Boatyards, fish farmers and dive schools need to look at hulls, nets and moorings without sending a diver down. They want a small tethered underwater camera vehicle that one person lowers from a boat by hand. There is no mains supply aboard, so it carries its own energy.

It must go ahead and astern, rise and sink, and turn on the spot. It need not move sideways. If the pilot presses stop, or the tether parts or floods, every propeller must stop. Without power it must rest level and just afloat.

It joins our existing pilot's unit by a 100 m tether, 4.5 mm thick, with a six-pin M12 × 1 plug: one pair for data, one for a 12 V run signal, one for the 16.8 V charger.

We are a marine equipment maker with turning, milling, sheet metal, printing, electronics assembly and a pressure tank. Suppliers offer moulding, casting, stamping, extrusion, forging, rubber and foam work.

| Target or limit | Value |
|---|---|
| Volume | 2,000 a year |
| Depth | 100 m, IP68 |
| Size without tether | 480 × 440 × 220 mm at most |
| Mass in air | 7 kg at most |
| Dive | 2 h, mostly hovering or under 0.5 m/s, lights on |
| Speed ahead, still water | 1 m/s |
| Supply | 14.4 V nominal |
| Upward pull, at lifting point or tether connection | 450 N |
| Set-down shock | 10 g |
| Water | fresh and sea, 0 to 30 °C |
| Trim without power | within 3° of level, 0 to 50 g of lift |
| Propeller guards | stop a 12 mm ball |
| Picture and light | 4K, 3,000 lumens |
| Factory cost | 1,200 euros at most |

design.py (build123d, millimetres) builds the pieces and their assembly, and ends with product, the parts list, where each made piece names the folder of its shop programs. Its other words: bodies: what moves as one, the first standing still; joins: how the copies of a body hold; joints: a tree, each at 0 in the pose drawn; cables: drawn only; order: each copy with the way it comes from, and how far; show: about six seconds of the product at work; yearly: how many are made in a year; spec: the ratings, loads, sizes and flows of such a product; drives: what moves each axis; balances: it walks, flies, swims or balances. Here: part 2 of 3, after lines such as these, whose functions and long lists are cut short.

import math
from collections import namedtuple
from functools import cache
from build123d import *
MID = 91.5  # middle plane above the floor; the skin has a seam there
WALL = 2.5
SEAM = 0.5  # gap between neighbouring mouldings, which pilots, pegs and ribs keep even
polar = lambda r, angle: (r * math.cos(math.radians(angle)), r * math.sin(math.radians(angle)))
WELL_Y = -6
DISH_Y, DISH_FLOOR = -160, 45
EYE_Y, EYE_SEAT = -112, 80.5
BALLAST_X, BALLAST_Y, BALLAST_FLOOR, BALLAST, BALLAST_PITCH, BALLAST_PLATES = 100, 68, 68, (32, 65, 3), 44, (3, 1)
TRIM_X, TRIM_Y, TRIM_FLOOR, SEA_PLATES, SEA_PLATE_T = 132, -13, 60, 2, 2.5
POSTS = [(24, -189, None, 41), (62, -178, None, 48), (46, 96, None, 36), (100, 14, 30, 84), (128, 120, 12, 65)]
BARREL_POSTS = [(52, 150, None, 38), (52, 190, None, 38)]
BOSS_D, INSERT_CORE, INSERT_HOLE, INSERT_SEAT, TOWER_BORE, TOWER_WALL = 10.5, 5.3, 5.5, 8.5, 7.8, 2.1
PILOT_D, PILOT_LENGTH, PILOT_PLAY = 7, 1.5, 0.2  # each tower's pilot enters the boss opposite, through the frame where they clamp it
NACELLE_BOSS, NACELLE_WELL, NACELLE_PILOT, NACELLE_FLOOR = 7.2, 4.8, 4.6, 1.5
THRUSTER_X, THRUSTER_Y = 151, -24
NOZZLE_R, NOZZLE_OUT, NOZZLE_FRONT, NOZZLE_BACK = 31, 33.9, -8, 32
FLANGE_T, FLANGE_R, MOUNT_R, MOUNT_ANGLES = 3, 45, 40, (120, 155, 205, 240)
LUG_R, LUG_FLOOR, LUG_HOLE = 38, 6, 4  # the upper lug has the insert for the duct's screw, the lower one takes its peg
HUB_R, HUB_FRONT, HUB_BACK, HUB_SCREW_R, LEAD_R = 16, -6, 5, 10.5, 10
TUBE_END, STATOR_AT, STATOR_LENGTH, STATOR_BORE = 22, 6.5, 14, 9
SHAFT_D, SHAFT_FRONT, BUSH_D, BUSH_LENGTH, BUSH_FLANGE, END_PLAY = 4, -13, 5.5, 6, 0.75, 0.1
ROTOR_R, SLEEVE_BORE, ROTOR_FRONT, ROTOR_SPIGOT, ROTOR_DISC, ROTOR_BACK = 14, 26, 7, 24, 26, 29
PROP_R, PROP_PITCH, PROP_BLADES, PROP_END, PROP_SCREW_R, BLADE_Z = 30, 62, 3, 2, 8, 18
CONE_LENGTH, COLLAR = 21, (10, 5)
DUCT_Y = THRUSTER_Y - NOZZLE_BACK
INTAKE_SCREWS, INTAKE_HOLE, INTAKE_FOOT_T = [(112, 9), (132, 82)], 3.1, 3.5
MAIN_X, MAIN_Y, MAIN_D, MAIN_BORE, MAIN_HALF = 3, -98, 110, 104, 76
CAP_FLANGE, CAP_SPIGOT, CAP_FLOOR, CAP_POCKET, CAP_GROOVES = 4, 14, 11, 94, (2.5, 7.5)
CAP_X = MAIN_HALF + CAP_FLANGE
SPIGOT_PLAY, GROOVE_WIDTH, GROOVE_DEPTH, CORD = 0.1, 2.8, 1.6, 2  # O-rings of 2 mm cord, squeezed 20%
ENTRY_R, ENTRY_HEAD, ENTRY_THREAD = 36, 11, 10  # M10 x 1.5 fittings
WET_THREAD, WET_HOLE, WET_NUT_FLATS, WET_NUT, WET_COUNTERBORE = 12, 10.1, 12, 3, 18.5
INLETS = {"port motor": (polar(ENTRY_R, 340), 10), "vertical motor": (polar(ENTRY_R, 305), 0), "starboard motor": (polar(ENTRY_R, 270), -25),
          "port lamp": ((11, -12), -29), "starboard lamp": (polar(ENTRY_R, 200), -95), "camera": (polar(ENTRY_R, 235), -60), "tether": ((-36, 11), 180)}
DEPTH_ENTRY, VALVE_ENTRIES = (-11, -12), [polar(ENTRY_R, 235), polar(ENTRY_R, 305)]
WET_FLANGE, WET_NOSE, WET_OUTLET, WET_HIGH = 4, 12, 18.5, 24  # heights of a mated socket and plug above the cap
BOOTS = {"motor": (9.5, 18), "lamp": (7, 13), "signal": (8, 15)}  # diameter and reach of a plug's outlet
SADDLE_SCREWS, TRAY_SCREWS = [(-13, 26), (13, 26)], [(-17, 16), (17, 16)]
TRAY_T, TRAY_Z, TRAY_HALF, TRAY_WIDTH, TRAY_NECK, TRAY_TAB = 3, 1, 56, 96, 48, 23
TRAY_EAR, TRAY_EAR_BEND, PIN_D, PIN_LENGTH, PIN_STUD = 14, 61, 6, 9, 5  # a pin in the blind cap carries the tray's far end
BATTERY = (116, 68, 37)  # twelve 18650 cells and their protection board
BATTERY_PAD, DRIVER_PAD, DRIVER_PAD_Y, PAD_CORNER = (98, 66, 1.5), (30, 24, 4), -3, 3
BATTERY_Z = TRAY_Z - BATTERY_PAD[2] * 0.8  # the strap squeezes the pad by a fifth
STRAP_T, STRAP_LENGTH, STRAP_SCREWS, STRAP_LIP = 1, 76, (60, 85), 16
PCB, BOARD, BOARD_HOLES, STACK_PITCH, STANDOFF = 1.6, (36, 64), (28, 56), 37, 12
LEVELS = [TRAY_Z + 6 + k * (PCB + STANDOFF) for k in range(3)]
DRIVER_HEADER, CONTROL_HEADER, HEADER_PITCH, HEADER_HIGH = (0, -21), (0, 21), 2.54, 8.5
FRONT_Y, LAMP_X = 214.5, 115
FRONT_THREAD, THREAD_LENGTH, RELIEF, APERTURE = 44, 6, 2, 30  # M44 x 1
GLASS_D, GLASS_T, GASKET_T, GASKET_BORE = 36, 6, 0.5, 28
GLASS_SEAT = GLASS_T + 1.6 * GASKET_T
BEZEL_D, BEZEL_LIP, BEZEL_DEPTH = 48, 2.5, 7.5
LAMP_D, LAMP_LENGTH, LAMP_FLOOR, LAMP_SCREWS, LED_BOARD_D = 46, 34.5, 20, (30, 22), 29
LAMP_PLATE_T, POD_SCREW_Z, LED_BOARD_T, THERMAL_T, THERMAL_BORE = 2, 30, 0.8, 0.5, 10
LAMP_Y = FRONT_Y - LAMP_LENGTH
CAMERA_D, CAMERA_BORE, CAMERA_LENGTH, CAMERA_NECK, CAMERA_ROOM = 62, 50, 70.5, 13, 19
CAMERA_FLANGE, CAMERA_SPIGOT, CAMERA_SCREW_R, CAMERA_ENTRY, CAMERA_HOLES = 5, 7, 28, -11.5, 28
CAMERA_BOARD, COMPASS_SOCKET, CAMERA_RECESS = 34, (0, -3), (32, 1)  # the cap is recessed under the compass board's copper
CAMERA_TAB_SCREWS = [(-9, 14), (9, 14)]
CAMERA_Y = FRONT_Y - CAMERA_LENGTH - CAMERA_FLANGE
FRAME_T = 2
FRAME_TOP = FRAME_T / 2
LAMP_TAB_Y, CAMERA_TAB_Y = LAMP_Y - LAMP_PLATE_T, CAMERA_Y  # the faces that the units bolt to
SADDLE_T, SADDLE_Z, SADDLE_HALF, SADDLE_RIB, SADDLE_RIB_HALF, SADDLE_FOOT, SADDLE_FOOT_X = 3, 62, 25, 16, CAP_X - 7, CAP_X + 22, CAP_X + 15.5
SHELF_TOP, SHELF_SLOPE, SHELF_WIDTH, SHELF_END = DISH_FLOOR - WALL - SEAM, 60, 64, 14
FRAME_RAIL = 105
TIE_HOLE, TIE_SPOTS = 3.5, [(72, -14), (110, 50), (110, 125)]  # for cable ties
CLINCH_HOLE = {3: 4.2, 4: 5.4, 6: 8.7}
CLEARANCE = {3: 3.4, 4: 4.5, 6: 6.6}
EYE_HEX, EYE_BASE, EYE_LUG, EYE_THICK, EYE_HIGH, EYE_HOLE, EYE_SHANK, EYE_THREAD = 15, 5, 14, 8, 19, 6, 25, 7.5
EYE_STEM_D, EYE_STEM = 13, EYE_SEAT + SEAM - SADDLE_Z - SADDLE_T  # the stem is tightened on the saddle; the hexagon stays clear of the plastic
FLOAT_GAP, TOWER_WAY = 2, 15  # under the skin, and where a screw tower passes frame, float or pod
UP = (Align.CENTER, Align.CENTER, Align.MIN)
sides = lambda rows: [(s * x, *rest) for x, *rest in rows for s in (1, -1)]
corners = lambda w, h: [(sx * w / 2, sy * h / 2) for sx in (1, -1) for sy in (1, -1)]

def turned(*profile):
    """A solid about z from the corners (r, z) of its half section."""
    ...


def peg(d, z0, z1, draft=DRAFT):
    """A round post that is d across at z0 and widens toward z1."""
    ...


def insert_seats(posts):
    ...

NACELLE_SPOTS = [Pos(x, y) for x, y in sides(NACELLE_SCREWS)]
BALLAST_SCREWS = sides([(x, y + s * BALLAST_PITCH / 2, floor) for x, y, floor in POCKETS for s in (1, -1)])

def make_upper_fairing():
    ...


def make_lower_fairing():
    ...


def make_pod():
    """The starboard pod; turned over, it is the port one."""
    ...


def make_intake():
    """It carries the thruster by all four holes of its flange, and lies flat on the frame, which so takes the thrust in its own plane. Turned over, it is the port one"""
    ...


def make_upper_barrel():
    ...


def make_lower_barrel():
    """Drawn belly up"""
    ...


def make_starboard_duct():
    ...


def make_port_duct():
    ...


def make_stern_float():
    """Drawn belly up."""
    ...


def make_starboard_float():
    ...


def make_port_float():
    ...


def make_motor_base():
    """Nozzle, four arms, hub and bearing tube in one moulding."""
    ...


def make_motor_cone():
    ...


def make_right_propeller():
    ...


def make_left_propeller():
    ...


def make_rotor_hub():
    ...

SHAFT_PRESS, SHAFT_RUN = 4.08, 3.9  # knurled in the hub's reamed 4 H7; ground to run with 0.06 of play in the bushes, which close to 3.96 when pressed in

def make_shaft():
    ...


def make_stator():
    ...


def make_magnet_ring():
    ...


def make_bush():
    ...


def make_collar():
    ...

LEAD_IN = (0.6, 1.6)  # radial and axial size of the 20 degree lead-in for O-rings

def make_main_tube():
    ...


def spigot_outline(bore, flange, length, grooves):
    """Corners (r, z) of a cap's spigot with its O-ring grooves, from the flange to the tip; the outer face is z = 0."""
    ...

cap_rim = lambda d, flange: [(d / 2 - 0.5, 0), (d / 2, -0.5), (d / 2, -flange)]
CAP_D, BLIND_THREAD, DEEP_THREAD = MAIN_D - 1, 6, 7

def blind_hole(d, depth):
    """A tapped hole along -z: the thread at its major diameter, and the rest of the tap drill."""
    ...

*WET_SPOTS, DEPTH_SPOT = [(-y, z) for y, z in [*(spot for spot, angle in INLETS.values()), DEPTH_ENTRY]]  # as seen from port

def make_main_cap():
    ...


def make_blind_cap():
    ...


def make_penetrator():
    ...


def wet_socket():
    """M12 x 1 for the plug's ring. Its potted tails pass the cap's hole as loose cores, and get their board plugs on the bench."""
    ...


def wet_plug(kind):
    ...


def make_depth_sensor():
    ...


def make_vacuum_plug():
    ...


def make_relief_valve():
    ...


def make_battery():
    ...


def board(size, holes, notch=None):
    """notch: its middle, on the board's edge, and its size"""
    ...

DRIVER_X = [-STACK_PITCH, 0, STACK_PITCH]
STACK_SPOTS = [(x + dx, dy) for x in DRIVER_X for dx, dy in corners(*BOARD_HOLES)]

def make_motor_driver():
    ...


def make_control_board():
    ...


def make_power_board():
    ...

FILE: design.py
def header_socket(columns):
    """Two rows at 2.54 pitch, for 0.64 square pins."""
    with BuildPart() as p:
        Box(columns * HEADER_PITCH, 2 * HEADER_PITCH, HEADER_HIGH, align=(Align.CENTER, Align.CENTER, Align.MAX))
        with Locations((0, 0, -HEADER_HIGH)), GridLocations(HEADER_PITCH, HEADER_PITCH, columns, 2):
            Box(1, 1, HEADER_HIGH - 2, align=UP, mode=Mode.SUBTRACT)
    return p.part


def make_modem():
    with BuildPart() as p:
        add(board(BOARD, corners(*BOARD_HOLES)))
        with Locations((0, 0, PCB)):
            Box(26, 40, 5, align=UP)
    return p.part


def pad(length, width, high):
    with BuildPart() as p:
        with BuildSketch():
            RectangleRounded(length, width, 2)
        extrude(amount=-high)
    return p.part


# ---- Camera and lamps

def front_outside(neck):
    """Corners (r, z) of the threaded nose that takes a bezel, from the mouth to the neck of that diameter."""
    r, end = FRONT_THREAD / 2, -THREAD_LENGTH - RELIEF
    return [(r - 0.7, 0), (r, -0.7), (r, -THREAD_LENGTH), (r - 0.8, -THREAD_LENGTH), (r - 0.8, end), (neck / 2, end)]


def front_inside():
    """Corners (r, z) of the window's seat and its O-ring room, from the aperture to the mouth."""
    glass, ring = GLASS_D / 2 + 0.2, GLASS_D / 2 + GROOVE_DEPTH
    return [(APERTURE / 2, -GLASS_SEAT), (glass, -GLASS_SEAT), (glass, -GROOVE_WIDTH), (ring, -GROOVE_WIDTH), (ring, -0.5), (ring + 0.2, 0)]


LAMP_OUTSIDE = [*front_outside(LAMP_D), (LAMP_D / 2, 0.5 - LAMP_LENGTH), (LAMP_D / 2 - 0.5, -LAMP_LENGTH)]


def make_lamp_body():
    with BuildPart() as p:
        add(turned(*LAMP_OUTSIDE, (5, -LAMP_LENGTH), (5, -LAMP_FLOOR), (APERTURE / 2, -LAMP_FLOOR), *front_inside()))
        with Locations([Pos(x, y, -LAMP_LENGTH) * Rot(0, 180, 0) for x, y in corners(*LAMP_SCREWS)]):
            add(blind_hole(3, DEEP_THREAD), mode=Mode.SUBTRACT)
    return p.part


CAMERA_SCREWS = [polar(CAMERA_SCREW_R, 45 + 90 * k) for k in range(4)]
CAMERA_OUTSIDE = [*front_outside(LAMP_D), (LAMP_D / 2, -CAMERA_NECK), (CAMERA_D / 2 - 2, -CAMERA_NECK), (CAMERA_D / 2, -CAMERA_NECK - 2), (CAMERA_D / 2, -CAMERA_LENGTH)]
CAMERA_INSIDE = [(CAMERA_BORE / 2 + LEAD_IN[0], -CAMERA_LENGTH), (CAMERA_BORE / 2, LEAD_IN[1] - CAMERA_LENGTH), (CAMERA_BORE / 2, -CAMERA_ROOM), (APERTURE / 2, -CAMERA_ROOM)]


def make_camera_housing():
    with BuildPart() as p:
        add(turned(*CAMERA_OUTSIDE, *CAMERA_INSIDE, *front_inside()))
        with Locations([Pos(x, y, -CAMERA_LENGTH) * Rot(0, 180, 0) for x, y in CAMERA_SCREWS]):
            add(blind_hole(3, BLIND_THREAD), mode=Mode.SUBTRACT)
    return p.part


CAMERA_GROOVE = (2.2,)


def make_camera_cap():
    deep = CAMERA_FLANGE + CAMERA_SPIGOT
    with BuildPart() as p:
        add(turned((0, 0), *cap_rim(CAMERA_D, CAMERA_FLANGE), *spigot_outline(CAMERA_BORE, CAMERA_FLANGE, CAMERA_SPIGOT, CAMERA_GROOVE), (0, -deep)))
        with Locations(CAMERA_SCREWS):
            Hole(CLEARANCE[3] / 2, CAMERA_FLANGE)
        with Locations((0, CAMERA_ENTRY)):
            Hole(5, deep)
        with Locations((0, 0, -deep)):
            Cylinder(CAMERA_RECESS[0] / 2, CAMERA_RECESS[1], align=UP, mode=Mode.SUBTRACT)
        with Locations(CAMERA_TAB_SCREWS):
            add(blind_hole(3, DEEP_THREAD), mode=Mode.SUBTRACT)
        with Locations([Pos(x, y, -deep) * Rot(0, 180, 0) for x, y in corners(CAMERA_HOLES, CAMERA_HOLES)]):
            add(blind_hole(3, DEEP_THREAD), mode=Mode.SUBTRACT)
    return p.part


BEZEL_MOUTH = [(APERTURE / 2, 0.7), (APERTURE / 2 + BEZEL_LIP - 0.7, BEZEL_LIP)]
BEZEL_OUTSIDE, BEZEL_RELIEF_D = [(BEZEL_D / 2 - 1, BEZEL_LIP), (BEZEL_D / 2, BEZEL_LIP - 1), (BEZEL_D / 2, -BEZEL_DEPTH)], FRONT_THREAD + 0.4


def make_bezel():
    thread, relief = FRONT_THREAD / 2, BEZEL_RELIEF_D / 2
    with BuildPart() as p:
        add(turned((APERTURE / 2, 0), *BEZEL_MOUTH, *BEZEL_OUTSIDE, (thread, -BEZEL_DEPTH), (thread, -RELIEF), (relief, -RELIEF), (relief, 0)))
    return p.part


REFLECTOR_LENGTH, REFLECTOR_D, REFLECTOR_BORES = LAMP_FLOOR - THERMAL_T - LED_BOARD_T - GLASS_SEAT, APERTURE - 0.2, (26, 27.6)  # its foot stands outside the LED board's pads


def make_reflector():
    small, large = REFLECTOR_BORES
    with BuildPart() as p:
        add(turned((small / 2, 0), (REFLECTOR_D / 2, 0), (REFLECTOR_D / 2, REFLECTOR_LENGTH), (large / 2, REFLECTOR_LENGTH)))
    return p.part


def disc(d, bore, thick):
    with BuildPart() as p:
        with BuildSketch():
            Circle(d / 2)
            if bore:
                Circle(bore / 2, mode=Mode.SUBTRACT)
        extrude(amount=thick)
    return p.part


def make_led_board():
    return disc(LED_BOARD_D, 0, LED_BOARD_T)


def make_thermal_pad():
    """Heat-conducting silicone, tacky on both sides."""
    return disc(LED_BOARD_D, THERMAL_BORE, THERMAL_T)


def make_window_gasket():
    return disc(GLASS_D, GASKET_BORE, GASKET_T)


def make_compass_board():
    """It lies under the camera's standoffs, 150 from the nearest motor and 250 from the drivers; the camera's lead passes its notch."""
    return board((CAMERA_BOARD, CAMERA_BOARD), corners(CAMERA_HOLES, CAMERA_HOLES), ((0, -CAMERA_BOARD / 2), (10, 19)))


def make_camera():
    with BuildPart() as p:
        add(board((CAMERA_BOARD, CAMERA_BOARD), corners(CAMERA_HOLES, CAMERA_HOLES)))
        Box(22, 22, 12, align=UP)
        Cylinder(11, 30, align=UP)
        with Locations((0, 0, 30)):
            Cylinder(13.5, 13, align=UP)
        with Locations((0, 0, 43 + 38)):
            Sphere(39.5, mode=Mode.SUBTRACT)
    return p.part


def make_lamp_plate():
    with BuildPart() as p:
        with BuildSketch():
            RectangleRounded(LAMP_SCREWS[0] + 12, LAMP_SCREWS[1] + 12, 5)
            SlotOverall(2 * POD_SCREW_Z + 11, 14, rotation=90)
            Circle(10, mode=Mode.SUBTRACT)
            with Locations(*corners(*LAMP_SCREWS), (0, POD_SCREW_Z), (0, -POD_SCREW_Z)):
                Circle(CLEARANCE[3] / 2, mode=Mode.SUBTRACT)
        extrude(amount=LAMP_PLATE_T)
    return p.part


# ---- Sheet metal. Each piece is a flat blank and its bends, all at a radius of one thickness.
# A bend: the middle of the line where it starts, the way to the flange, its length, its angle (+ is up). Outer bends come first.

K_FACTOR = 0.38
allowance = lambda t, angle=90: math.radians(abs(angle)) * t * (1 + K_FACTOR)


def folded(blank, t, bends):
    for start, way, length, angle in bends:
        way, start, width = Vector(way), Vector(start), allowance(t, angle)
        along = way.cross(Vector(0, 0, 1))
        zone = Solid.make_box(width, length + 0.02, t + 0.02, Plane(start + along * (length / 2 + 0.01) - Vector(0, 0, 0.01), way, (0, 0, 1)))
        parts = blank.cut(zone).solids()
        flange = min(parts, key=lambda s: s.distance_to(start + way * (width + 0.1) + Vector(0, 0, t / 2)))
        axis = Axis(start + Vector(0, 0, 2 * t), along) if angle > 0 else Axis(start - Vector(0, 0, t), -along)
        bend = Solid.revolve(Face.make_rect(length, t, Plane(start + Vector(0, 0, t / 2), along, way)), abs(angle), axis)
        blank = bend.fuse(flange.translate(way * -width).rotate(axis, abs(angle)), *[s for s in parts if s is not flange])
    return blank


def sheet_piece(blank, t, bends, z):
    with BuildPart() as p:
        add(blank)
        extrude(amount=t)
        add(folded(p.part, t, bends).translate((0, 0, z)), mode=Mode.REPLACE)
    return p.part


on_tab = lambda z: allowance(FRAME_T) + z - FRAME_TOP - FRAME_T  # from a tab's bend to the height z, in the flat
LAMP_BEND, CAMERA_BEND = LAMP_TAB_Y - 2 * FRAME_T, CAMERA_TAB_Y - 2 * FRAME_T
PRONG, CAMERA_TAB = 11, 31
LAMP_PRONGS = [LAMP_X + s * LAMP_SCREWS[0] / 2 for s in (1, -1)]
WELL_NUTS = [(x, WELL_Y + y) for x, y in (polar(MOUNT_R, a - 90) for a in MOUNT_ANGLES)]
SADDLE_NUTS = [(MAIN_X + s * SADDLE_FOOT_X, MAIN_Y + y) for s in (1, -1) for y, z in SADDLE_SCREWS]
FRAME_BENDS = [((s * x, LAMP_BEND), (0, 1), PRONG, 90) for s in (1, -1) for x in LAMP_PRONGS] + [((0, CAMERA_BEND), (0, 1), CAMERA_TAB, 90)]


def frame_blank():
    far, near = LAMP_PRONGS
    lamp_end, camera_end, w = LAMP_BEND + on_tab(17), CAMERA_BEND + on_tab(20), PRONG / 2
    half = [(62, -198), (88, -171), (99, -152), (FRAME_RAIL, -124), (FRAME_RAIL, -38), (88, -26), (88, 2), (116.5, 2), (118.5, 22), (126, 48), (126, 75), (137.5, 75), (141, 84), (141, 92),
            (116, 106), (116, 132), (far + w, 138), (far + w, lamp_end), (far - w, lamp_end), (far - w, 146), (near + w, 146), (near + w, lamp_end), (near - w, lamp_end), (near - w, 150),
            (90, 116), (60, 116), (60, 198), (44, 198), (44, 128), (CAMERA_TAB / 2, 128), (CAMERA_TAB / 2, camera_end)]
    with BuildSketch() as flat:
        Polygon(*half, *[(-x, y) for x, y in half[::-1]], align=None)
        fillet(vertices(), 1.4)
        with Locations((MAIN_X, MAIN_Y)):
            RectangleRounded(2 * CAP_X + 1, MAIN_D + 2, 1.5, mode=Mode.SUBTRACT)
        with Locations((MAIN_X - CAP_X, MAIN_Y + INLETS["tether"][0][0])):
            RectangleRounded(2 * WET_NOSE + 2, 17.5, 3, mode=Mode.SUBTRACT)
        with Locations((0, MAIN_Y - MAIN_D / 2)):
            RectangleRounded(70, 40, 8, mode=Mode.SUBTRACT)
        with Locations((0, WELL_Y)):
            Circle(NOZZLE_OUT + 0.4, mode=Mode.SUBTRACT)
        with Locations((0, WELL_Y - NOZZLE_OUT)):
            Rectangle(40, 16, mode=Mode.SUBTRACT)
        with Locations(sides([(68, 46)])):
            RectangleRounded(32, 64, 8, mode=Mode.SUBTRACT)
        with Locations((0, 84)):
            RectangleRounded(62, 60, 8, mode=Mode.SUBTRACT)
        holes = [(PILOT_D + 2 * PILOT_PLAY, [(x, y) for x, y, meet, high in sides(POSTS + BARREL_POSTS) if meet is None]),
                 (TOWER_WAY, sides([POSTS[3][:2]])), (TIE_HOLE, sides(TIE_SPOTS)),
                 (CLINCH_HOLE[4], SADDLE_NUTS),
                 (CLINCH_HOLE[3], WELL_NUTS + sides(INTAKE_SCREWS)),
                 (CLEARANCE[3], sides([(x, LAMP_BEND + on_tab(LAMP_SCREWS[1] / 2)) for x in LAMP_PRONGS]) + [(x, CAMERA_BEND + on_tab(z)) for x, z in CAMERA_TAB_SCREWS])]
        for d, spots in holes:
            with Locations(spots):
                Circle(d / 2, mode=Mode.SUBTRACT)
    return flat.sketch


def make_frame():
    return sheet_piece(frame_blank(), FRAME_T, FRAME_BENDS, -FRAME_TOP)


SADDLE_KNEE = CAP_X - SADDLE_T
down_leg = lambda z: SADDLE_KNEE + allowance(SADDLE_T) + SADDLE_Z - SADDLE_T - z  # the flat's x of the height z on a leg
SADDLE_ANKLE = down_leg(FRAME_TOP + 2 * SADDLE_T)
# The shelf: the straight length of its slope, then how far aft in the flat the slope starts and ends, the shelf starts, and the socket stands
SLOPE_COS, SLOPE_SIN = polar(1, SHELF_SLOPE)
SLOPE_LENGTH = (SADDLE_Z + SADDLE_T - SHELF_TOP - 3 * SADDLE_T * (1 - SLOPE_COS)) / SLOPE_SIN
SLOPE_START = SADDLE_HALF + allowance(SADDLE_T, SHELF_SLOPE)
SLOPE_END = SLOPE_START + SLOPE_LENGTH
SHELF_START = SLOPE_END + allowance(SADDLE_T, SHELF_SLOPE)
SHELF_SOCKET = SHELF_START + MAIN_Y - DISH_Y - SADDLE_HALF - 3 * SADDLE_T * SLOPE_SIN - SLOPE_LENGTH * SLOPE_COS
SOCKET_D, SOCKET_FLATS = 12, 10.5
SADDLE_BENDS = [((s * x, 0), (s, 0), 2 * SADDLE_HALF, angle) for x, angle in ((SADDLE_ANKLE, 90), (SADDLE_KNEE, -90)) for s in (1, -1)]
SADDLE_BENDS += [((0, -SLOPE_END), (0, -1), SHELF_WIDTH, SHELF_SLOPE), ((0, -SADDLE_HALF), (0, -1), 2 * SADDLE_RIB_HALF, -SHELF_SLOPE), ((0, SADDLE_HALF), (0, 1), 2 * SADDLE_RIB_HALF, -90)]


def socket_section(play=0.0):
    """The tether socket's thread, with the two flats that keep it from turning."""
    with BuildSketch() as section:
        Circle((SOCKET_D + play) / 2)
        Rectangle(SOCKET_FLATS + play, 2 * SOCKET_D, mode=Mode.INTERSECT)
    return section.sketch


def saddle_blank():
    on_foot = lambda x: SADDLE_ANKLE + allowance(SADDLE_T) + x - CAP_X - 2 * SADDLE_T
    shelf = [(SADDLE_RIB_HALF, -SLOPE_START - 9), (SHELF_WIDTH / 2, 2 - SLOPE_END), (SHELF_WIDTH / 2, -SHELF_START - 10), (SHELF_END + MAIN_X, -SHELF_SOCKET - SHELF_END)]
    half = [(SADDLE_RIB_HALF, SADDLE_HALF + allowance(SADDLE_T) + SADDLE_RIB - 2 * SADDLE_T), *shelf]
    socket_hole = socket_section(0.2)
    with BuildSketch() as flat:
        Polygon(*[(-x, y) for x, y in half], *half[::-1], align=None)
        fillet(vertices(), 2)
        RectangleRounded(2 * on_foot(SADDLE_FOOT), 2 * SADDLE_HALF, 4)
        with Locations(sides([(down_leg(z), y) for y, z in SADDLE_SCREWS] + [(on_foot(SADDLE_FOOT_X), y) for y, z in SADDLE_SCREWS])):
            Circle(CLEARANCE[4] / 2, mode=Mode.SUBTRACT)
        with Locations((-MAIN_X, EYE_Y - MAIN_Y)):
            Circle(CLINCH_HOLE[6] / 2, mode=Mode.SUBTRACT)
        with Locations((-MAIN_X, -SHELF_SOCKET)):
            add(socket_hole, mode=Mode.SUBTRACT)
    return flat.sketch


def make_saddle():
    return sheet_piece(saddle_blank(), SADDLE_T, SADDLE_BENDS, SADDLE_Z)


TRAY_BEND = CAP_FLOOR - CAP_X + 2 * TRAY_T
PIN_Y, PIN_Z = TRAY_SCREWS[0]
TRAY_BENDS = [((TRAY_BEND, 0), (-1, 0), TRAY_NECK, 90), ((TRAY_EAR_BEND, PIN_Y), (1, 0), TRAY_EAR, 90)]


def tray_blank():
    rise = lambda z: allowance(TRAY_T) + z - TRAY_Z - 2 * TRAY_T
    with BuildSketch() as flat:
        RectangleRounded(2 * TRAY_HALF + 1, TRAY_WIDTH, 4)
        RectangleRounded(rise(TRAY_TAB) - TRAY_BEND, TRAY_NECK, 3, align=(Align.MAX, Align.CENTER))
        with Locations((0, PIN_Y)):
            RectangleRounded(TRAY_EAR_BEND + rise(TRAY_TAB), TRAY_EAR, 3, align=(Align.MIN, Align.CENTER))
        with Locations(STACK_SPOTS + corners(*STRAP_SCREWS)):
            Circle(CLINCH_HOLE[3] / 2, mode=Mode.SUBTRACT)
        with Locations([(TRAY_BEND - rise(z), y) for y, z in TRAY_SCREWS]):
            Circle(CLEARANCE[3] / 2, mode=Mode.SUBTRACT)
        with Locations((TRAY_EAR_BEND + rise(PIN_Z), PIN_Y)):
            Circle(CLEARANCE[PIN_D] / 2, mode=Mode.SUBTRACT)
    return flat.sketch


def make_tray():
    return sheet_piece(tray_blank(), TRAY_T, TRAY_BENDS, TRAY_Z)


STRAP_HEEL, STRAP_Z = BATTERY[1] / 2 - STRAP_T, BATTERY_Z - BATTERY[2] - STRAP_T
STRAP_TOP = STRAP_HEEL + allowance(STRAP_T) + TRAY_Z - STRAP_Z - 4 * STRAP_T
STRAP_END = BATTERY[0] / 2 - STRAP_T
STRAP_BENDS = [((s * STRAP_END, 0), (s, 0), STRAP_LIP, 90) for s in (1, -1)]
STRAP_BENDS += [((0, s * y), (0, s), STRAP_LENGTH, angle) for y, angle in ((STRAP_TOP, -90), (STRAP_HEEL, 90)) for s in (1, -1)]


def strap_blank():
    on_foot = lambda y: STRAP_TOP + allowance(STRAP_T) + y - BATTERY[1] / 2 - 2 * STRAP_T
    with BuildSketch() as flat:
        RectangleRounded(STRAP_LENGTH, 2 * on_foot(TRAY_WIDTH / 2), 3)
        RectangleRounded(2 * (STRAP_END + STRAP_LIP), STRAP_LIP, 3)
        with Locations(corners(STRAP_SCREWS[0], 2 * on_foot(STRAP_SCREWS[1] / 2))):
            Circle(CLEARANCE[3] / 2, mode=Mode.SUBTRACT)
    return flat.sketch


def make_battery_strap():
    return sheet_piece(strap_blank(), STRAP_T, STRAP_BENDS, STRAP_Z)


def gap_pad(length, width, thick):
    """Soft heat-conducting silicone, 3 W/(m K), tacky on one side."""
    with BuildPart() as p:
        with BuildSketch():
            RectangleRounded(length, width, PAD_CORNER)
        extrude(amount=thick)
    return p.part


def make_battery_pad():
    return gap_pad(*BATTERY_PAD)


def make_driver_pad():
    return gap_pad(*DRIVER_PAD)


def ballast_plate(thick):
    with BuildPart() as p:
        with BuildSketch():
            RectangleRounded(*BALLAST[:2], 6)
            with GridLocations(0, BALLAST_PITCH, 1, 2):
                Circle(CLEARANCE[4] / 2, mode=Mode.SUBTRACT)
        extrude(amount=thick)
    return p.part


def make_ballast():
    return ballast_plate(BALLAST[2])


def make_sea_plate():
    """Thinner than the ballast, as salt water adds only 140 g of lift. It comes out for fresh water."""
    return ballast_plate(SEA_PLATE_T)


# ---- Eye and tether

EYE_HOLE_Z, EYE_CROWN = EYE_HIGH - EYE_LUG / 2, 5


def make_eye():
    with BuildPart() as p:
        with BuildSketch():
            RegularPolygon(EYE_HEX / 2, 6, major_radius=False)
        extrude(amount=EYE_BASE)
        with BuildSketch(Plane.XZ):
            Polygon((0, -EYE_SHANK), (2.2, -EYE_SHANK), (3, 0.8 - EYE_SHANK), (3, -EYE_STEM), (EYE_STEM_D / 2 - 0.4, -EYE_STEM), (EYE_STEM_D / 2, 0.4 - EYE_STEM),
                    (EYE_STEM_D / 2, 0), (EYE_LUG / 2, 0), (EYE_LUG / 2, EYE_HIGH), (0, EYE_HIGH), align=None)
            fillet(vertices().group_by(Axis.Y)[-1].sort_by(Axis.X)[-1], EYE_CROWN)
        revolve(axis=Axis.Z)
        with Locations([(s * (EYE_THICK / 2 + 5), 0, EYE_BASE) for s in (1, -1)]):
            Box(10, 20, EYE_HIGH, align=UP, mode=Mode.SUBTRACT)
        with Locations((0, 0, EYE_HOLE_Z)):
            Cylinder(EYE_HOLE / 2, 20, rotation=(0, 90, 0), mode=Mode.SUBTRACT)
    return p.part


SOCKET_FLANGE, SOCKET_NUT, SOCKET_NOSE, SOCKET_TAIL, PLUG_LENGTH = 3, 3, 8, 11, 19
SOCKET_THREAD = SADDLE_T + SOCKET_NUT + 1 + SOCKET_NOSE  # the plug seats on the nose, 1 clear of the nut


def make_tether_socket():
    """M12 x 1. Its flange lies under the saddle's shelf and takes the tether's pull."""
    section = socket_section()
    with BuildPart() as p:
        with BuildSketch():
            RegularPolygon(9, 6, major_radius=False)
        extrude(amount=-SOCKET_FLANGE)
        extrude(section, amount=SOCKET_THREAD)
        add(peg(7, -SOCKET_TAIL, -1, 0.15))
    return p.part


def make_tether_plug():
    with BuildPart() as p:
        add(turned((6, 0), (8.5, 0), (9, 0.5), (9, 11), (7.5, 13), (5, 13.5), (3.2, PLUG_LENGTH), (0, PLUG_LENGTH), (0, SOCKET_NOSE), (6, SOCKET_NOSE)))
        with Locations((0, 0, 1.5)), PolarLocations(9.4, 12):
            Cylinder(0.9, 12, align=UP, mode=Mode.SUBTRACT)
    return p.part


# ---- Standard parts

def screw(d, length, head_d, head_high, key):
    with BuildPart() as p:
        add(turned((0, -length), (d * 0.38, -length), (d / 2, d * 0.12 - length), (d / 2, 0), (head_d / 2, 0), (head_d / 2, head_high * 0.9), (head_d * 0.45, head_high), (0, head_high)))
        with BuildSketch(Plane.XY.offset(head_high)):
            RegularPolygon(key / 2, 6, major_radius=False)
        extrude(amount=-head_high * 0.55, mode=Mode.SUBTRACT)
    return p.part


@cache
def cap_screw(d, length):
    """ISO 4762"""
    return screw(d, length, *{3: (5.5, 3, 2.5), 4: (7, 4, 3)}[d])


@cache
def button_screw(d, length):
    """ISO 7380"""
    head_d, high, key = {3: (5.7, 1.65, 2), 4: (7.6, 2.2, 2.5)}[d]
    with BuildPart() as p:
        add(screw(d, length, head_d, high, key))
        add(turned((0, -length), (head_d / 2, -length), (head_d / 2, high * 0.15), (head_d * 0.455, high * 0.4), (head_d * 0.21, high), (0, high)), mode=Mode.INTERSECT)
    return p.part


@cache
def tapping_screw(d, length):
    head_d, high = 1.9 * d, 0.83 * d
    with BuildPart() as p:
        add(turned((0, -length), (d * 0.1, -length), (d / 2, 0.8 * d - length), (d / 2, 0), (head_d / 2, 0), (head_d / 2, high * 0.55), (head_d / 3, high), (0, high)))
    return p.part


@cache
def clinch_nut(d):
    body, high = {3: (6.3, 1.5), 4: (7.9, 2), 6: (11, 4)}[d]
    return turned((d / 2, -0.9), (CLINCH_HOLE[d] / 2, -0.9), (CLINCH_HOLE[d] / 2, 0), (body / 2, 0), (body / 2, high), (d / 2, high))


@cache
def o_ring(middle, cord):
    """middle: the diameter of the middle of its gland"""
    with BuildPart() as p:
        Torus(middle / 2, cord / 2)
    return p.part


def hexagon(flats, high, bore, deep):
    with BuildPart() as p:
        with BuildSketch():
            RegularPolygon(flats / 2, 6, major_radius=False)
        extrude(amount=high)
        with Locations((0, 0, high)):
            Hole(bore / 2, deep)
    return p.part


def expansion_insert(d, hole, length):
    r = hole / 2 + 0.02
    with BuildPart() as p:
        add(turned((d / 2, -length), (r - 0.2, -length), (r, 0.5 - length), (r, 0), (d / 2, 0)))
    return p.part


def make_guide_pin():
    with BuildPart() as p:
        add(turned((0, -PIN_STUD), (1.5, -PIN_STUD), (1.5, 0), (PIN_D / 2, 0), (PIN_D / 2, PIN_LENGTH - 2.5), (PIN_D / 2 - 1.2, PIN_LENGTH), (0, PIN_LENGTH)))
        with BuildSketch(Plane.XY.offset(PIN_LENGTH)):
            RegularPolygon(1.25, 6, major_radius=False)
        extrude(amount=-3, mode=Mode.SUBTRACT)
    return p.part


def make_standoff():
    with BuildPart() as p:
        add([hexagon(5, STANDOFF, 3, 8), peg(3, -6, 0, 0)])
    return p.part


@cache
def kept(make):
    return make()


# ---- Where the pieces go

ROV = Pos(0, 0, MID)
OVER = Rot(0, 180, 0)
STARBOARD = Pos(THRUSTER_X, THRUSTER_Y) * Rot(90, 0, 0)
THRUSTERS = [ROV * STARBOARD, ROV * OVER * STARBOARD, ROV * Pos(0, WELL_Y, FRAME_TOP + FLANGE_T) * Rot(0, 0, -90)]
MAIN = ROV * Pos(MAIN_X, MAIN_Y)
CAPS = [MAIN * Location(Plane((s * CAP_X, 0, 0), (0, s, 0), (s, 0, 0))) for s in (1, -1)]
ahead = lambda x, y, z=0: ROV * Location(Plane((x, y, z), (-1, 0, 0), (0, 1, 0)))
astern = lambda x, y, z=0: ROV * Location(Plane((x, y, z), (1, 0, 0), (0, -1, 0)))
LAMPS, CAMERA = [ahead(s * LAMP_X, FRONT_Y) for s in (1, -1)], ahead(0, FRONT_Y)
FRONTS, CAMERA_CAP = LAMPS + [CAMERA], astern(0, CAMERA_Y)
COMPASS_Y = CAMERA_Y + CAMERA_FLANGE + CAMERA_SPIGOT
CAMERA_MOUNT = COMPASS_Y + PCB
WET_PLUGS = [CAPS[1] * Pos(-y, z) * Rot(0, 0, 180 - angle) for (y, z), angle in INLETS.values()]
*WET_SOCKETS, DEPTH_SENSOR = [at * Rot(0, 0, 30) for at in [*WET_PLUGS, CAPS[1] * Pos(*DEPTH_SPOT)]]
VALVES = [CAPS[0] * Pos(y, z) for y, z in VALVE_ENTRIES]
PENETRATORS = [astern(s * LAMP_X, LAMP_Y) for s in (1, -1)] + [CAMERA_CAP * Pos(0, CAMERA_ENTRY)]
FITTINGS = [*WET_SOCKETS, *PENETRATORS, *VALVES, DEPTH_SENSOR]
UPPER_SPOTS, OPEN_SPOTS = STACK_SPOTS[:8], STACK_SPOTS[8:]  # under control board and modem, and where the power board lies open
FLANKS = [ROV, ROV * OVER]
post_tops = lambda posts: [ROV * at * OVER for at in insert_seats(posts)]
post_seats = lambda posts: [ROV * Pos(x, y, (-FRAME_TOP if meet is None else meet) - WALL) * OVER for x, y, meet, high in sides(posts)]
BALLAST_SPOTS = [ROV * Pos(x, y, -floor) * OVER for x, y, floor in BALLAST_SCREWS]
SOCKET_Z = SHELF_TOP - SADDLE_T
PLUG_Z = SOCKET_Z + SOCKET_THREAD - SOCKET_NOSE
COLLAR_Z = HUB_FRONT - BUSH_FLANGE - END_PLAY - COLLAR[1] / 2

if __name__ == "__main__":
    base, cone, right, hub, shaft, stator, magnets, bush, collar = (make() for make in (
        make_motor_base, make_motor_cone, make_right_propeller, make_rotor_hub, make_shaft, make_stator, make_magnet_ring, make_bush, make_collar))
    pod, intake, driver, lamp, leds, reflector, plate, bezel, gasket, penetrator, standoff, ballast = (make() for make in (
        make_pod, make_intake, make_motor_driver, make_lamp_body, make_led_board, make_reflector, make_lamp_plate, make_bezel, make_window_gasket,
        make_penetrator, make_standoff, make_ballast))
    insert, duct_insert, driver_socket = expansion_insert(4, INSERT_HOLE, 8), expansion_insert(3, LUG_HOLE, LUG_FLOOR), header_socket(10)
    clinch_post, window, set_screw = disc(CLINCH_HOLE[3], 3, 6), disc(GLASS_D, 0, GLASS_T), peg(3, -3, 0, 0)
    (motor_socket, motor_plug), (lamp_socket, lamp_plug), (signal_socket, signal_plug) = ((wet_socket(), wet_plug(kind)) for kind in BOOTS)
    assembly = Compound(children=[
        ROV * make_frame(),  # Frame-1
        ROV * make_upper_fairing(),  # Upper fairing-1
        ROV * OVER * make_lower_fairing(),  # Lower fairing-1
        *[at * pod for at in FLANKS],  # Pod
        *[at * intake for at in FLANKS],  # Intake
        ROV * make_upper_barrel(),  # Upper barrel-1
        ROV * OVER * make_lower_barrel(),  # Lower barrel-1
        ROV * kept(make_starboard_duct),  # Starboard duct-1
        ROV * make_port_duct(),  # Port duct-1

        ROV * kept(make_starboard_float),  # Starboard float-1
        ROV * make_port_float(),  # Port float-1
        ROV * OVER * make_stern_float(),  # Stern float-1
        *[at * insert for at in post_tops(POSTS) + post_tops(BARREL_POSTS) + BALLAST_SPOTS],  # Insert
        *[at * cap_screw(4, 16) for at in post_seats(POSTS) + post_seats(BARREL_POSTS)],  # Fairing screw
        *[ROV * at * OVER * Pos(0, 0, NACELLE_FLOOR) * tapping_screw(2.2, 9.5) for at in NACELLE_SPOTS],  # Nacelle screw
        *[ROV * Pos(s * BALLAST_X, BALLAST_Y, -BALLAST_FLOOR - (k + 1) * BALLAST[2]) * ballast for s, plates in zip((1, -1), BALLAST_PLATES) for k in range(plates)],  # Ballast
        *[at * Pos(0, 0, plates * BALLAST[2]) * button_screw(4, 20) for at, plates in zip(BALLAST_SPOTS, 2 * BALLAST_PLATES)],  # Ballast screw
        *[ROV * Pos(s * TRIM_X, TRIM_Y, -TRIM_FLOOR - (k + 1) * SEA_PLATE_T) * kept(make_sea_plate) for s in (1, -1) for k in range(SEA_PLATES)],  # Sea plate
        *[at * Pos(0, 0, SEA_PLATES * SEA_PLATE_T) * button_screw(4, 16) for at in BALLAST_SPOTS[4:]],  # Trim screw
        *[at * base for at in THRUSTERS],  # Motor base
        *[at * seat * bush for at in THRUSTERS for seat in (Pos(0, 0, TUBE_END), Pos(0, 0, HUB_FRONT) * OVER)],  # Bush
        *[at * Pos(0, 0, STATOR_AT) * stator for at in THRUSTERS],  # Stator
        *[at * Pos(0, 0, ROTOR_FRONT) * magnets for at in THRUSTERS],  # Magnet ring
        *[at * hub for at in THRUSTERS],  # Rotor hub
        *[at * shaft for at in THRUSTERS],  # Shaft
        *[at * Pos(0, 0, COLLAR_Z) * collar for at in THRUSTERS],  # Collar
        *[at * Pos(SHAFT_RUN / 2 + 3, 0, COLLAR_Z) * Rot(0, 90, 0) * set_screw for at in THRUSTERS],  # Set screw
        *[at * right for at in THRUSTERS[::2]],  # Right propeller
        THRUSTERS[1] * make_left_propeller(),  # Left propeller-1
        *[at * Pos(s * PROP_SCREW_R, 0, ROTOR_BACK + PROP_END) * button_screw(3, 6) for at in THRUSTERS for s in (1, -1)],  # Propeller screw
        *[at * Pos(0, 0, HUB_FRONT) * cone for at in THRUSTERS],  # Motor cone
        *[at * Pos(0, s * HUB_SCREW_R, HUB_FRONT - 2) * OVER * tapping_screw(2.2, 9.5) for at in THRUSTERS for s in (1, -1)],  # Cone screw
        *[astern(s * THRUSTER_X, DUCT_Y, LUG_R) * duct_insert for s in (1, -1)],  # Duct insert
        *[astern(s * THRUSTER_X, DUCT_Y - FLANGE_T, LUG_R) * cap_screw(3, 10) for s in (1, -1)],  # Duct screw
        *[at * Pos(*polar(MOUNT_R, a)) * tapping_screw(2.9, 13) for at in THRUSTERS[:2] for a in MOUNT_ANGLES],  # Nozzle screw
        *[at * Pos(x, y, FRAME_TOP + INTAKE_FOOT_T) * cap_screw(3, 8) for at in FLANKS for x, y in INTAKE_SCREWS],  # Thruster screw
        *[ROV * Pos(x, y, FRAME_TOP + FLANGE_T) * cap_screw(3, 8) for x, y in WELL_NUTS],  # Thruster screw
        *[at * Pos(x, y, -FRAME_TOP) * OVER * clinch_nut(3) for at in FLANKS for x, y in INTAKE_SCREWS],  # Clinch nut M3
        *[ROV * Pos(x, y, -FRAME_TOP) * OVER * clinch_nut(3) for x, y in WELL_NUTS],  # Clinch nut M3
        *[MAIN * Pos(x, y, TRAY_Z + TRAY_T) * clinch_nut(3) for x, y in corners(*STRAP_SCREWS)],  # Clinch nut M3
        *[ROV * Pos(x, y, -FRAME_TOP) * OVER * clinch_nut(4) for x, y in SADDLE_NUTS],  # Clinch nut M4
        ROV * Pos(0, EYE_Y, SADDLE_Z) * OVER * clinch_nut(6),  # Clinch nut M6-1
        MAIN * make_saddle(),  # Saddle-1
        *[at * Pos(x, y, SADDLE_T) * cap_screw(4, 8) for at in CAPS for x, y in SADDLE_SCREWS],  # Saddle screw
        *[ROV * Pos(x, y, FRAME_TOP + SADDLE_T) * cap_screw(4, 8) for x, y in SADDLE_NUTS],  # Saddle screw
        MAIN * Rot(0, 90, 0) * make_main_tube(),  # Main tube-1
        CAPS[1] * make_main_cap(),  # Main cap-1
        CAPS[0] * make_blind_cap(),  # Blind cap-1
        *[at * Pos(0, 0, -CAP_FLANGE - z - GROOVE_WIDTH / 2) * o_ring(MAIN_BORE - GROOVE_DEPTH, CORD) for at in CAPS for z in CAP_GROOVES],  # Main O-ring
        *[at * penetrator for at in PENETRATORS],  # Penetrator
        *[at * motor_socket for at in WET_SOCKETS[:3]],  # Motor socket
        *[at * lamp_socket for at in WET_SOCKETS[3:5]],  # Lamp socket
        *[at * signal_socket for at in WET_SOCKETS[5:]],  # Signal socket
        *[at * Pos(0, 0, -CAP_FLOOR) * hexagon(WET_NUT_FLATS, WET_NUT, 10, WET_NUT) for at in WET_SOCKETS],  # Bulkhead nut
        *[at * motor_plug for at in WET_PLUGS[:3]],  # Motor plug
        *[at * lamp_plug for at in WET_PLUGS[3:5]],  # Lamp plug
        *[at * signal_plug for at in WET_PLUGS[5:]],  # Signal plug
        VALVES[0] * make_vacuum_plug(),  # Vacuum plug-1
        VALVES[1] * make_relief_valve(),  # Relief valve-1
        DEPTH_SENSOR * make_depth_sensor(),  # Depth sensor-1
        *[at * Pos(0, 0, 0.575) * o_ring(11.5, 1.5) for at in FITTINGS],  # Entry O-ring
        MAIN * make_tray(),  # Tray-1
        *[MAIN * Pos(TRAY_BEND - TRAY_T, y, z) * Rot(0, 90, 0) * cap_screw(3, 8) for y, z in TRAY_SCREWS],  # Tray screw
        CAPS[0] * Pos(PIN_Y, PIN_Z, -CAP_FLOOR) * OVER * make_guide_pin(),  # Guide pin-1
        *[MAIN * Pos(x, y, TRAY_Z) * clinch_post for x, y in STACK_SPOTS],  # Clinch standoff
        MAIN * Pos(0, 0, TRAY_Z - BATTERY_PAD[2]) * make_battery_pad(),  # Battery pad-1
        MAIN * Pos(0, 0, BATTERY_Z) * make_battery(),  # Battery-1
        MAIN * make_battery_strap(),  # Battery strap-1
        *[MAIN * Pos(x, y, TRAY_Z - STRAP_T) * OVER * cap_screw(3, 6) for x, y in corners(*STRAP_SCREWS)],  # Strap screw
        MAIN * Pos(12, 0, STRAP_Z) * pad(44, 26, 6),  # Desiccant-1
        MAIN * Pos(-26, 0, STRAP_Z) * pad(20, 10, 10),  # Leak probe-1
        *[MAIN * Pos(x, DRIVER_PAD_Y, TRAY_Z + TRAY_T) * kept(make_driver_pad) for x in DRIVER_X],  # Driver pad
        *[MAIN * Pos(x, 0, LEVELS[0]) * driver for x in DRIVER_X],  # Motor driver
        MAIN * Pos(0, 0, LEVELS[1]) * make_power_board(),  # Power board-1
        MAIN * Pos(-STACK_PITCH, 0, LEVELS[2]) * make_control_board(),  # Control board-1
        *[MAIN * Pos(x, 0, LEVELS[1]) * Pos(*DRIVER_HEADER) * driver_socket for x in DRIVER_X],  # Driver socket
        MAIN * Pos(-STACK_PITCH, 0, LEVELS[2]) * Pos(*CONTROL_HEADER) * header_socket(7),  # Control socket-1
        MAIN * Pos(0, 0, LEVELS[2]) * make_modem(),  # Modem-1
        *[MAIN * Pos(x, y, LEVELS[k] + PCB) * standoff for k, spots in enumerate((STACK_SPOTS, UPPER_SPOTS)) for x, y in spots],  # Standoff
        *[ahead(x, CAMERA_MOUNT, z) * standoff for x, z in corners(CAMERA_HOLES, CAMERA_HOLES)],  # Standoff
        *[MAIN * Pos(x, y, z + PCB) * button_screw(3, 6) for z, spots in zip(LEVELS[1:], (OPEN_SPOTS, UPPER_SPOTS)) for x, y in spots],  # Board screw
        *[ahead(x, CAMERA_MOUNT + STANDOFF + PCB, z) * button_screw(3, 6) for x, z in corners(CAMERA_HOLES, CAMERA_HOLES)],  # Board screw
        CAMERA * make_camera_housing(),  # Camera housing-1
        CAMERA_CAP * make_camera_cap(),  # Camera cap-1
        CAMERA_CAP * Pos(0, 0, -CAMERA_FLANGE - CAMERA_GROOVE[0] - GROOVE_WIDTH / 2) * o_ring(CAMERA_BORE - GROOVE_DEPTH, CORD),  # Camera O-ring-1
        *[CAMERA_CAP * Pos(x, y) * cap_screw(3, 10) for x, y in CAMERA_SCREWS],  # Camera cap screw
        ahead(0, COMPASS_Y) * make_compass_board(),  # Compass board-1
        ahead(0, CAMERA_MOUNT + STANDOFF) * make_camera(),  # Camera-1
        *[CAMERA_CAP * Pos(x, y, FRAME_T) * cap_screw(3, 8) for x, y in CAMERA_TAB_SCREWS],  # Camera screw
        *[at * lamp for at in LAMPS],  # Lamp body
        *[at * Pos(0, 0, -LAMP_FLOOR) * kept(make_thermal_pad) for at in LAMPS],  # Thermal pad
        *[at * Pos(0, 0, THERMAL_T - LAMP_FLOOR) * leds for at in LAMPS],  # LED board
        *[at * Pos(0, 0, THERMAL_T + LED_BOARD_T - LAMP_FLOOR) * reflector for at in LAMPS],  # Reflector
        *[at * Pos(0, 0, z) * gasket for at in FRONTS for z in (-GLASS_SEAT, -GASKET_T)],  # Window gasket
        *[at * Pos(0, 0, -(GLASS_SEAT + GLASS_T) / 2) * window for at in FRONTS],  # Window
        *[at * Pos(0, 0, -GROOVE_WIDTH / 2) * o_ring(GLASS_D + GROOVE_DEPTH, CORD) for at in FRONTS],  # Window O-ring
        *[at * bezel for at in FRONTS],  # Bezel
        *[astern(s * LAMP_X, LAMP_Y) * plate for s in (1, -1)],  # Lamp plate
        *[astern(s * x, LAMP_TAB_Y, -LAMP_SCREWS[1] / 2) * cap_screw(3, 8) for s in (1, -1) for x in LAMP_PRONGS],  # Lamp plate screw
        *[astern(s * x, LAMP_TAB_Y - FRAME_T, LAMP_SCREWS[1] / 2) * cap_screw(3, 10) for s in (1, -1) for x in LAMP_PRONGS],  # Lamp screw
        *[astern(s * LAMP_X, LAMP_TAB_Y, z) * tapping_screw(2.9, 13) for s in (1, -1) for z in (POD_SCREW_Z, -POD_SCREW_Z)],  # Pod screw
        ROV * Pos(0, EYE_Y, EYE_SEAT + SEAM) * make_eye(),  # Eye-1
        ROV * Pos(0, DISH_Y, SOCKET_Z) * make_tether_socket(),  # Tether socket-1
        ROV * Pos(0, DISH_Y, SHELF_TOP) * hexagon(18, SOCKET_NUT, SOCKET_D, SOCKET_NUT),  # Socket nut-1
        ROV * Pos(0, DISH_Y, PLUG_Z) * make_tether_plug(),  # Tether plug-1
    ])

# ---- The product

GREEN, DARK, BLACK, ANODISED, STEEL = "#74ad26 plastic", "#2b2a30 plastic", "#141416 plastic", "black anodised aluminium", "stainless steel"
made = lambda name, material, finish, **more: {name: {"folder": name.lower().replace(" ", "_"), "material": material, "finish": finish, **more}}
fastener = lambda name, size: {name: {"bought": size, "material": "stainless steel 316", "finish": STEEL}}
unit = lambda name, what, material, finish, grams, **more: {name: {"bought": what, "material": material, "finish": finish, "grams": grams, **more}}
seal = lambda name, size: {name: {"bought": size, "material": "rubber NBR", "finish": "black rubber"}}
thread = lambda male, d, pitch, a, b: {"male": male, "d": d, "pitch": pitch, "from": list(a), "to": list(b)}
FRONT = [thread(True, FRONT_THREAD, 1, (0, 0, 0), (0, 0, -THREAD_LENGTH))]
ENTRY = [thread(True, 10, 1.5, (0, 0, 0), (0, 0, -ENTRY_THREAD))]
WET_MALE = [thread(True, 10, 1, (0, 0, 0), (0, 0, -WET_THREAD)), thread(True, 12, 1, (0, 0, WET_FLANGE), (0, 0, WET_NOSE))]
WET_FEMALE = [thread(False, 12, 1, (0, 0, WET_FLANGE + 1), (0, 0, WET_NOSE))]
ALUMINIUM, SHEET, PURE_SHEET, MASK = "aluminium 6061-T6", "aluminium 5052-H32", "aluminium 1050-H14", "#1c6b3a plastic"
FLOATS = ("Starboard", "Port", "Stern")
PIECES = [
    made("Upper fairing", "PC-ABS", GREEN), made("Lower fairing", "PC-ABS", GREEN), made("Pod", "PC-ABS", "#302c2b plastic"),
    made("Upper barrel", "PC-ABS", DARK), made("Lower barrel", "PC-ABS", DARK), made("Starboard duct", "PC-ABS", DARK), made("Port duct", "PC-ABS", DARK),
    *[made(f"{side} float", "foam", "#3a3a3c paint") for side in FLOATS], made("Intake", "PBT-GF30", "#302c2b plastic"),
    made("Motor base", "PBT-GF30", BLACK), made("Motor cone", "PBT-GF30", BLACK), made("Right propeller", "PBT-GF30", BLACK), made("Left propeller", "PBT-GF30", BLACK),
    made("Rotor hub", ALUMINIUM, ANODISED), made("Shaft", "stainless steel 316", STEEL), made("Blind cap", ALUMINIUM, ANODISED),
    made("Main tube", ALUMINIUM, ANODISED), made("Main cap", ALUMINIUM, ANODISED), made("Camera housing", ALUMINIUM, ANODISED, threads=FRONT),
    made("Camera cap", ALUMINIUM, ANODISED), made("Lamp body", ALUMINIUM, ANODISED, threads=FRONT), made("Reflector", ALUMINIUM, "polished aluminium"),
    made("Bezel", ALUMINIUM, ANODISED, threads=[thread(False, FRONT_THREAD, 1, (0, 0, -BEZEL_DEPTH), (0, 0, -RELIEF))]),
    made("Eye", "stainless steel 316", STEEL, threads=[thread(True, 6, 1, (0, 0, -EYE_SHANK), (0, 0, EYE_THREAD - EYE_SHANK))]),
    made("Frame", SHEET, ANODISED), made("Saddle", SHEET, ANODISED), made("Lamp plate", SHEET, ANODISED), made("Tray", PURE_SHEET, "aluminium"), made("Battery strap", SHEET, "aluminium"),
    made("Ballast", "stainless steel 316", STEEL), made("Sea plate", "stainless steel 316", STEEL), made("Window gasket", "rubber NBR", "black rubber"),
    *[made(name, "silicone", "#8a8f96 plastic") for name in ("Thermal pad", "Battery pad", "Driver pad")],
    made("Motor driver", "FR4", MASK), made("Power board", "FR4", MASK), made("Control board", "FR4", MASK), made("Compass board", "FR4", MASK), made("LED board", "FR4", "white plastic"),
    unit("Stator", "frameless brushless motor 2214, 9 slots, 12 poles, 450 rpm/V, 14.4 V 200 W, epoxy coated for flooded running", "copper", "copper", 27),
    unit("Magnet ring", "frameless brushless motor 2214, 9 slots, 12 poles, 450 rpm/V, 14.4 V 200 W, epoxy coated for flooded running", "stainless steel 430", STEEL, 22),
    unit("Bush", "flanged polymer plain bearing 4 x 5.5 x 6 for use under water", "acetal (POM)", "#c9b98a plastic", 0.2),
    unit("Collar", "shaft collar 4 x 10 x 5", "stainless steel 316", STEEL, 2.5, threads=[thread(False, 3, 0.5, (COLLAR[0] / 2, 0, 0), (SHAFT_D / 2, 0, 0))]),
    unit("Penetrator", "compression cable penetrator M10, 100 m, its seal sized for the cable", ALUMINIUM, "#b3261e paint", 7, threads=ENTRY),
    # All fittings in the housings have anodised aluminium bodies, so that no nobler metal lies beside a seal
    unit("Depth sensor", "depth and temperature sensor M10, 30 bar, I2C, 3.3 V", ALUMINIUM, ANODISED, 8, threads=ENTRY),
    *[unit(f"{kind} socket", f"underwater bulkhead socket M10 x 1, keyed, {pins}, 100 m, with potted tails", ALUMINIUM, ANODISED, 8, threads=WET_MALE)
      | unit(f"{kind} plug", f"underwater angled plug M12, keyed, {pins}, 100 m", "TPU", BLACK, 9, threads=WET_FEMALE)
      for kind, pins in (("Motor", "3 pins 16 A"), ("Lamp", "2 pins 4 A"), ("Signal", "8 pins 2 A"))],
    unit("Bulkhead nut", "panel nut M10 x 1, 12 across flats, 3 high", "brass C360", "brass", 1.2, threads=[thread(False, 10, 1, (0, 0, 0), (0, 0, WET_NUT))]),
    unit("Vacuum plug", "vacuum test plug M10", ALUMINIUM, ANODISED, 8, threads=ENTRY),
    unit("Relief valve", "pressure relief valve M10, 1 bar", ALUMINIUM, ANODISED, 8, threads=ENTRY),
    unit("Battery", "lithium-ion battery pack 4S3P of 20 A 18650 cells, 14.4 V 9 Ah 60 A, with protection board, 60 A fuse and thermistor", "PVC", "#1f5fb0 plastic", 600),
    unit("Driver socket", "socket strip 2 x 10, 2.54 pitch, 3 A a pin", "PBT-GF30", BLACK, 1.6), unit("Control socket", "socket strip 2 x 7, 2.54 pitch, 3 A a pin", "PBT-GF30", BLACK, 1.1),
    unit("Modem", "two-wire tether modem module with Ethernet and UART, 5 V 2 W", "FR4", "#16407a paint", 18),
    unit("Camera", "4K Ethernet camera module, 1 inch sensor, wide lens, card slot, 5 V 3 W", "PC", BLACK, 75),
    unit("Leak probe", "leak probe, self-adhesive", "FR4", "#d8d2b8 plastic", 2), unit("Desiccant", "desiccant sachet 5 g, self-adhesive", "card", "white plastic", 5),
    unit("Window", "toughened glass window 36 x 6", "glass", "clear", 15),
    unit("Guide pin", "locating pin 6 x 9 with tapered tip and M3 x 5 stud", "stainless steel 304", STEEL, 2, threads=[thread(True, 3, 0.5, (0, 0, 0), (0, 0, -PIN_STUD))]),
    unit("Standoff", "hexagon standoff M3 x 12, male-female", "brass C360", "brass", 1.7,
         threads=[thread(True, 3, 0.5, (0, 0, 0), (0, 0, -6)), thread(False, 3, 0.5, (0, 0, STANDOFF), (0, 0, STANDOFF - 8))]),
    unit("Tether socket", "underwater bulkhead socket M12 with two flats, 6 pins, with potted lead", "stainless steel 316", STEEL, 22,
         threads=[thread(True, 12, 1, (0, 0, 0), (0, 0, SOCKET_THREAD))]),
    unit("Socket nut", "panel nut M12 x 1, 18 across flats, 3 high", "stainless steel 316", STEEL, 4, threads=[thread(False, 12, 1, (0, 0, 0), (0, 0, SOCKET_NUT))]),
    unit("Tether plug", "underwater plug M12, 6 pins, moulded on a 100 m tether", "stainless steel 316", STEEL, 18, threads=[thread(False, 12, 1, (0, 0, 0), (0, 0, SOCKET_NOSE))]),
    seal("Main O-ring", "ORING 100x2"), seal("Camera O-ring", "ORING 46x2"), seal("Window O-ring", "ORING 36x2"), seal("Entry O-ring", "ORING 10x1.5"),
    unit("Insert", "expansion insert M4 x 8 for a 5.5 hole, whose knurled legs the screw spreads", "stainless steel 316", STEEL, 0.7, threads=[thread(False, 4, 0.7, (0, 0, 0), (0, 0, -8))]),
    unit("Duct insert", "expansion insert M3 x 6 for a 4 hole, whose knurled legs the screw spreads", "stainless steel 316", STEEL, 0.3, threads=[thread(False, 3, 0.5, (0, 0, 0), (0, 0, -LUG_FLOOR))]),
    {"Clinch standoff": {"bought": "STANDOFF M3x6"}},
    # Wet screws in aluminium and the clinch nuts go in with insulating paste. Rotor screws and the eye have a nylon patch, which is no join here
    *[fastener(name, size) for size, names in {
        "ISO4762 M4x16": ["Fairing screw"], "ISO4762 M4x8": ["Saddle screw"], "ISO7380 M4x20": ["Ballast screw"], "ISO7380 M4x16": ["Trim screw"], "ISO4762 M3x6": ["Strap screw"],
        "ISO4762 M3x8": ["Thruster screw", "Camera screw", "Lamp plate screw", "Tray screw"], "ISO4762 M3x10": ["Camera cap screw", "Lamp screw", "Duct screw"],
        "ISO7380 M3x6": ["Propeller screw", "Board screw"], "ISO4026 M3x3": ["Set screw"], "TAPPING 2.2x9.5": ["Cone screw", "Nacelle screw"], "TAPPING 2.9x13": ["Nozzle screw", "Pod screw"],
        "CLINCH M3": ["Clinch nut M3"], "CLINCH M4": ["Clinch nut M4"], "CLINCH M6": ["Clinch nut M6"]}.items() for name in names],
]

some = lambda name, first, last=None: [f"{name}-{k}" for k in range(first, (last or first) + 1)]
pair = lambda name, k: some(name, 2 * k - 1, 2 * k)
put = lambda copies, way=None, travel=40: {"put": [copies] if isinstance(copies, str) else copies, **({"from": list(way), "travel": travel} if way else {})}
wet = lambda half: some(f"Motor {half}", 1, 3) + some(f"Lamp {half}", 1, 2) + some(f"Signal {half}", 1, 2)
RIGHT, LEFT, FORE, AFT, ABOVE, BELOW = (1, 0, 0), (-1, 0, 0), (0, 1, 0), (0, -1, 0), (0, 0, 1), (0, 0, -1)
AXES = ["starboard propeller", "port propeller", "vertical propeller"]
PROPELLERS = ["Right propeller-1", "Left propeller-1", "Right propeller-2"]
FLOW, INFLOW, SET_SCREW_WAY = [AFT, AFT, ABOVE], [FORE, FORE, BELOW], [RIGHT, LEFT, AFT]


def thruster_steps(k):
    out, back = FLOW[k - 1], INFLOW[k - 1]
    return [{"group": f"rotor {k}", "steps": [put(f"Rotor hub-{k}"), put(f"Shaft-{k}", out, 45), put(f"Magnet ring-{k}", back, 45)]},
            {"group": f"collar {k}", "steps": [put(f"Collar-{k}"), put(f"Set screw-{k}", SET_SCREW_WAY[k - 1], 6)]},
            {"group": f"thruster {k}", "steps": [
                put(f"Motor base-{k}"), put(f"Stator-{k}", out, 30), put(f"Bush-{2 * k - 1}", out, 20), put(f"Bush-{2 * k}", back, 12), put(f"@rotor {k}", out, 50),
                put(f"@collar {k}", back, 10), put(PROPELLERS[k - 1], out, 30), put(pair("Propeller screw", k), out, 12),
                put(f"Motor cone-{k}", back, 12), put(pair("Cone screw", k), back, 30)]}]


def window_steps(k):
    return [put(f"Window gasket-{2 * k - 1}", FORE, 10), put(f"Window-{k}", FORE, 10), put(f"Window O-ring-{k}", FORE, 6), put(f"Window gasket-{2 * k}", FORE, 5), put(f"Bezel-{k}", FORE, 12)]


def lamp_steps(k):
    return {"group": f"lamp {k}", "steps": [
        put(f"Lamp body-{k}"), put(f"Entry O-ring-{7 + k}", AFT, 5), put(f"Penetrator-{k}", AFT, 12), put(f"Thermal pad-{k}", FORE, 25),
        put(f"LED board-{k}", FORE, 25), put(f"Reflector-{k}", FORE, 25), *window_steps(k),
        put(f"Lamp plate-{k}", AFT, 15), put(pair("Lamp plate screw", k), AFT, 12), put(f"Pod-{k}", FORE, 220), put(pair("Pod screw", k), AFT, 16)]}


ORDER = [
    *[step for k in (1, 2, 3) for step in thruster_steps(k)], lamp_steps(1), lamp_steps(2),
    *[{"group": f"rear drive {k}", "steps": [put(f"Intake-{k}"), put(f"@thruster {k}", AFT, 40), put(some("Nozzle screw", 4 * k - 3, 4 * k), AFT, 45), put(f"Duct insert-{k}", AFT, 10)]} for k in (1, 2)],
    {"group": "camera core", "steps": [
        put("Camera cap-1"), put("Camera O-ring-1", FORE, 10), put("Entry O-ring-10", AFT, 5), put("Penetrator-3", AFT, 12), put("Compass board-1", FORE, 10), put(some("Standoff", 21, 24), FORE, 10),
        put("Camera-1", FORE, 10), put(some("Board screw", 13, 16), FORE, 50)]},
    {"group": "camera", "steps": [put("Camera housing-1"), *window_steps(3), put("@camera core", AFT, 70), put(some("Camera cap screw", 1, 4), AFT, 14)]},
    {"group": "blind cap", "steps": [
        put("Blind cap-1"), put("Main O-ring-1", LEFT, 16), put("Main O-ring-2", LEFT, 10), put(some("Entry O-ring", 11, 12), RIGHT, 5),
        put(["Vacuum plug-1", "Relief valve-1"], RIGHT, 12), put("Guide pin-1", LEFT, 16)]},
    {"group": "tray", "steps": [put("Tray-1"), put(some("Clinch standoff", 1, 12), BELOW, 8), put(some("Clinch nut M3", 9, 12), ABOVE, 5)]},
    {"group": "power board", "steps": [put("Power board-1"), put(some("Driver socket", 1, 3), BELOW, 5)]},
    {"group": "control board", "steps": [put("Control board-1"), put("Control socket-1", BELOW, 5)]},
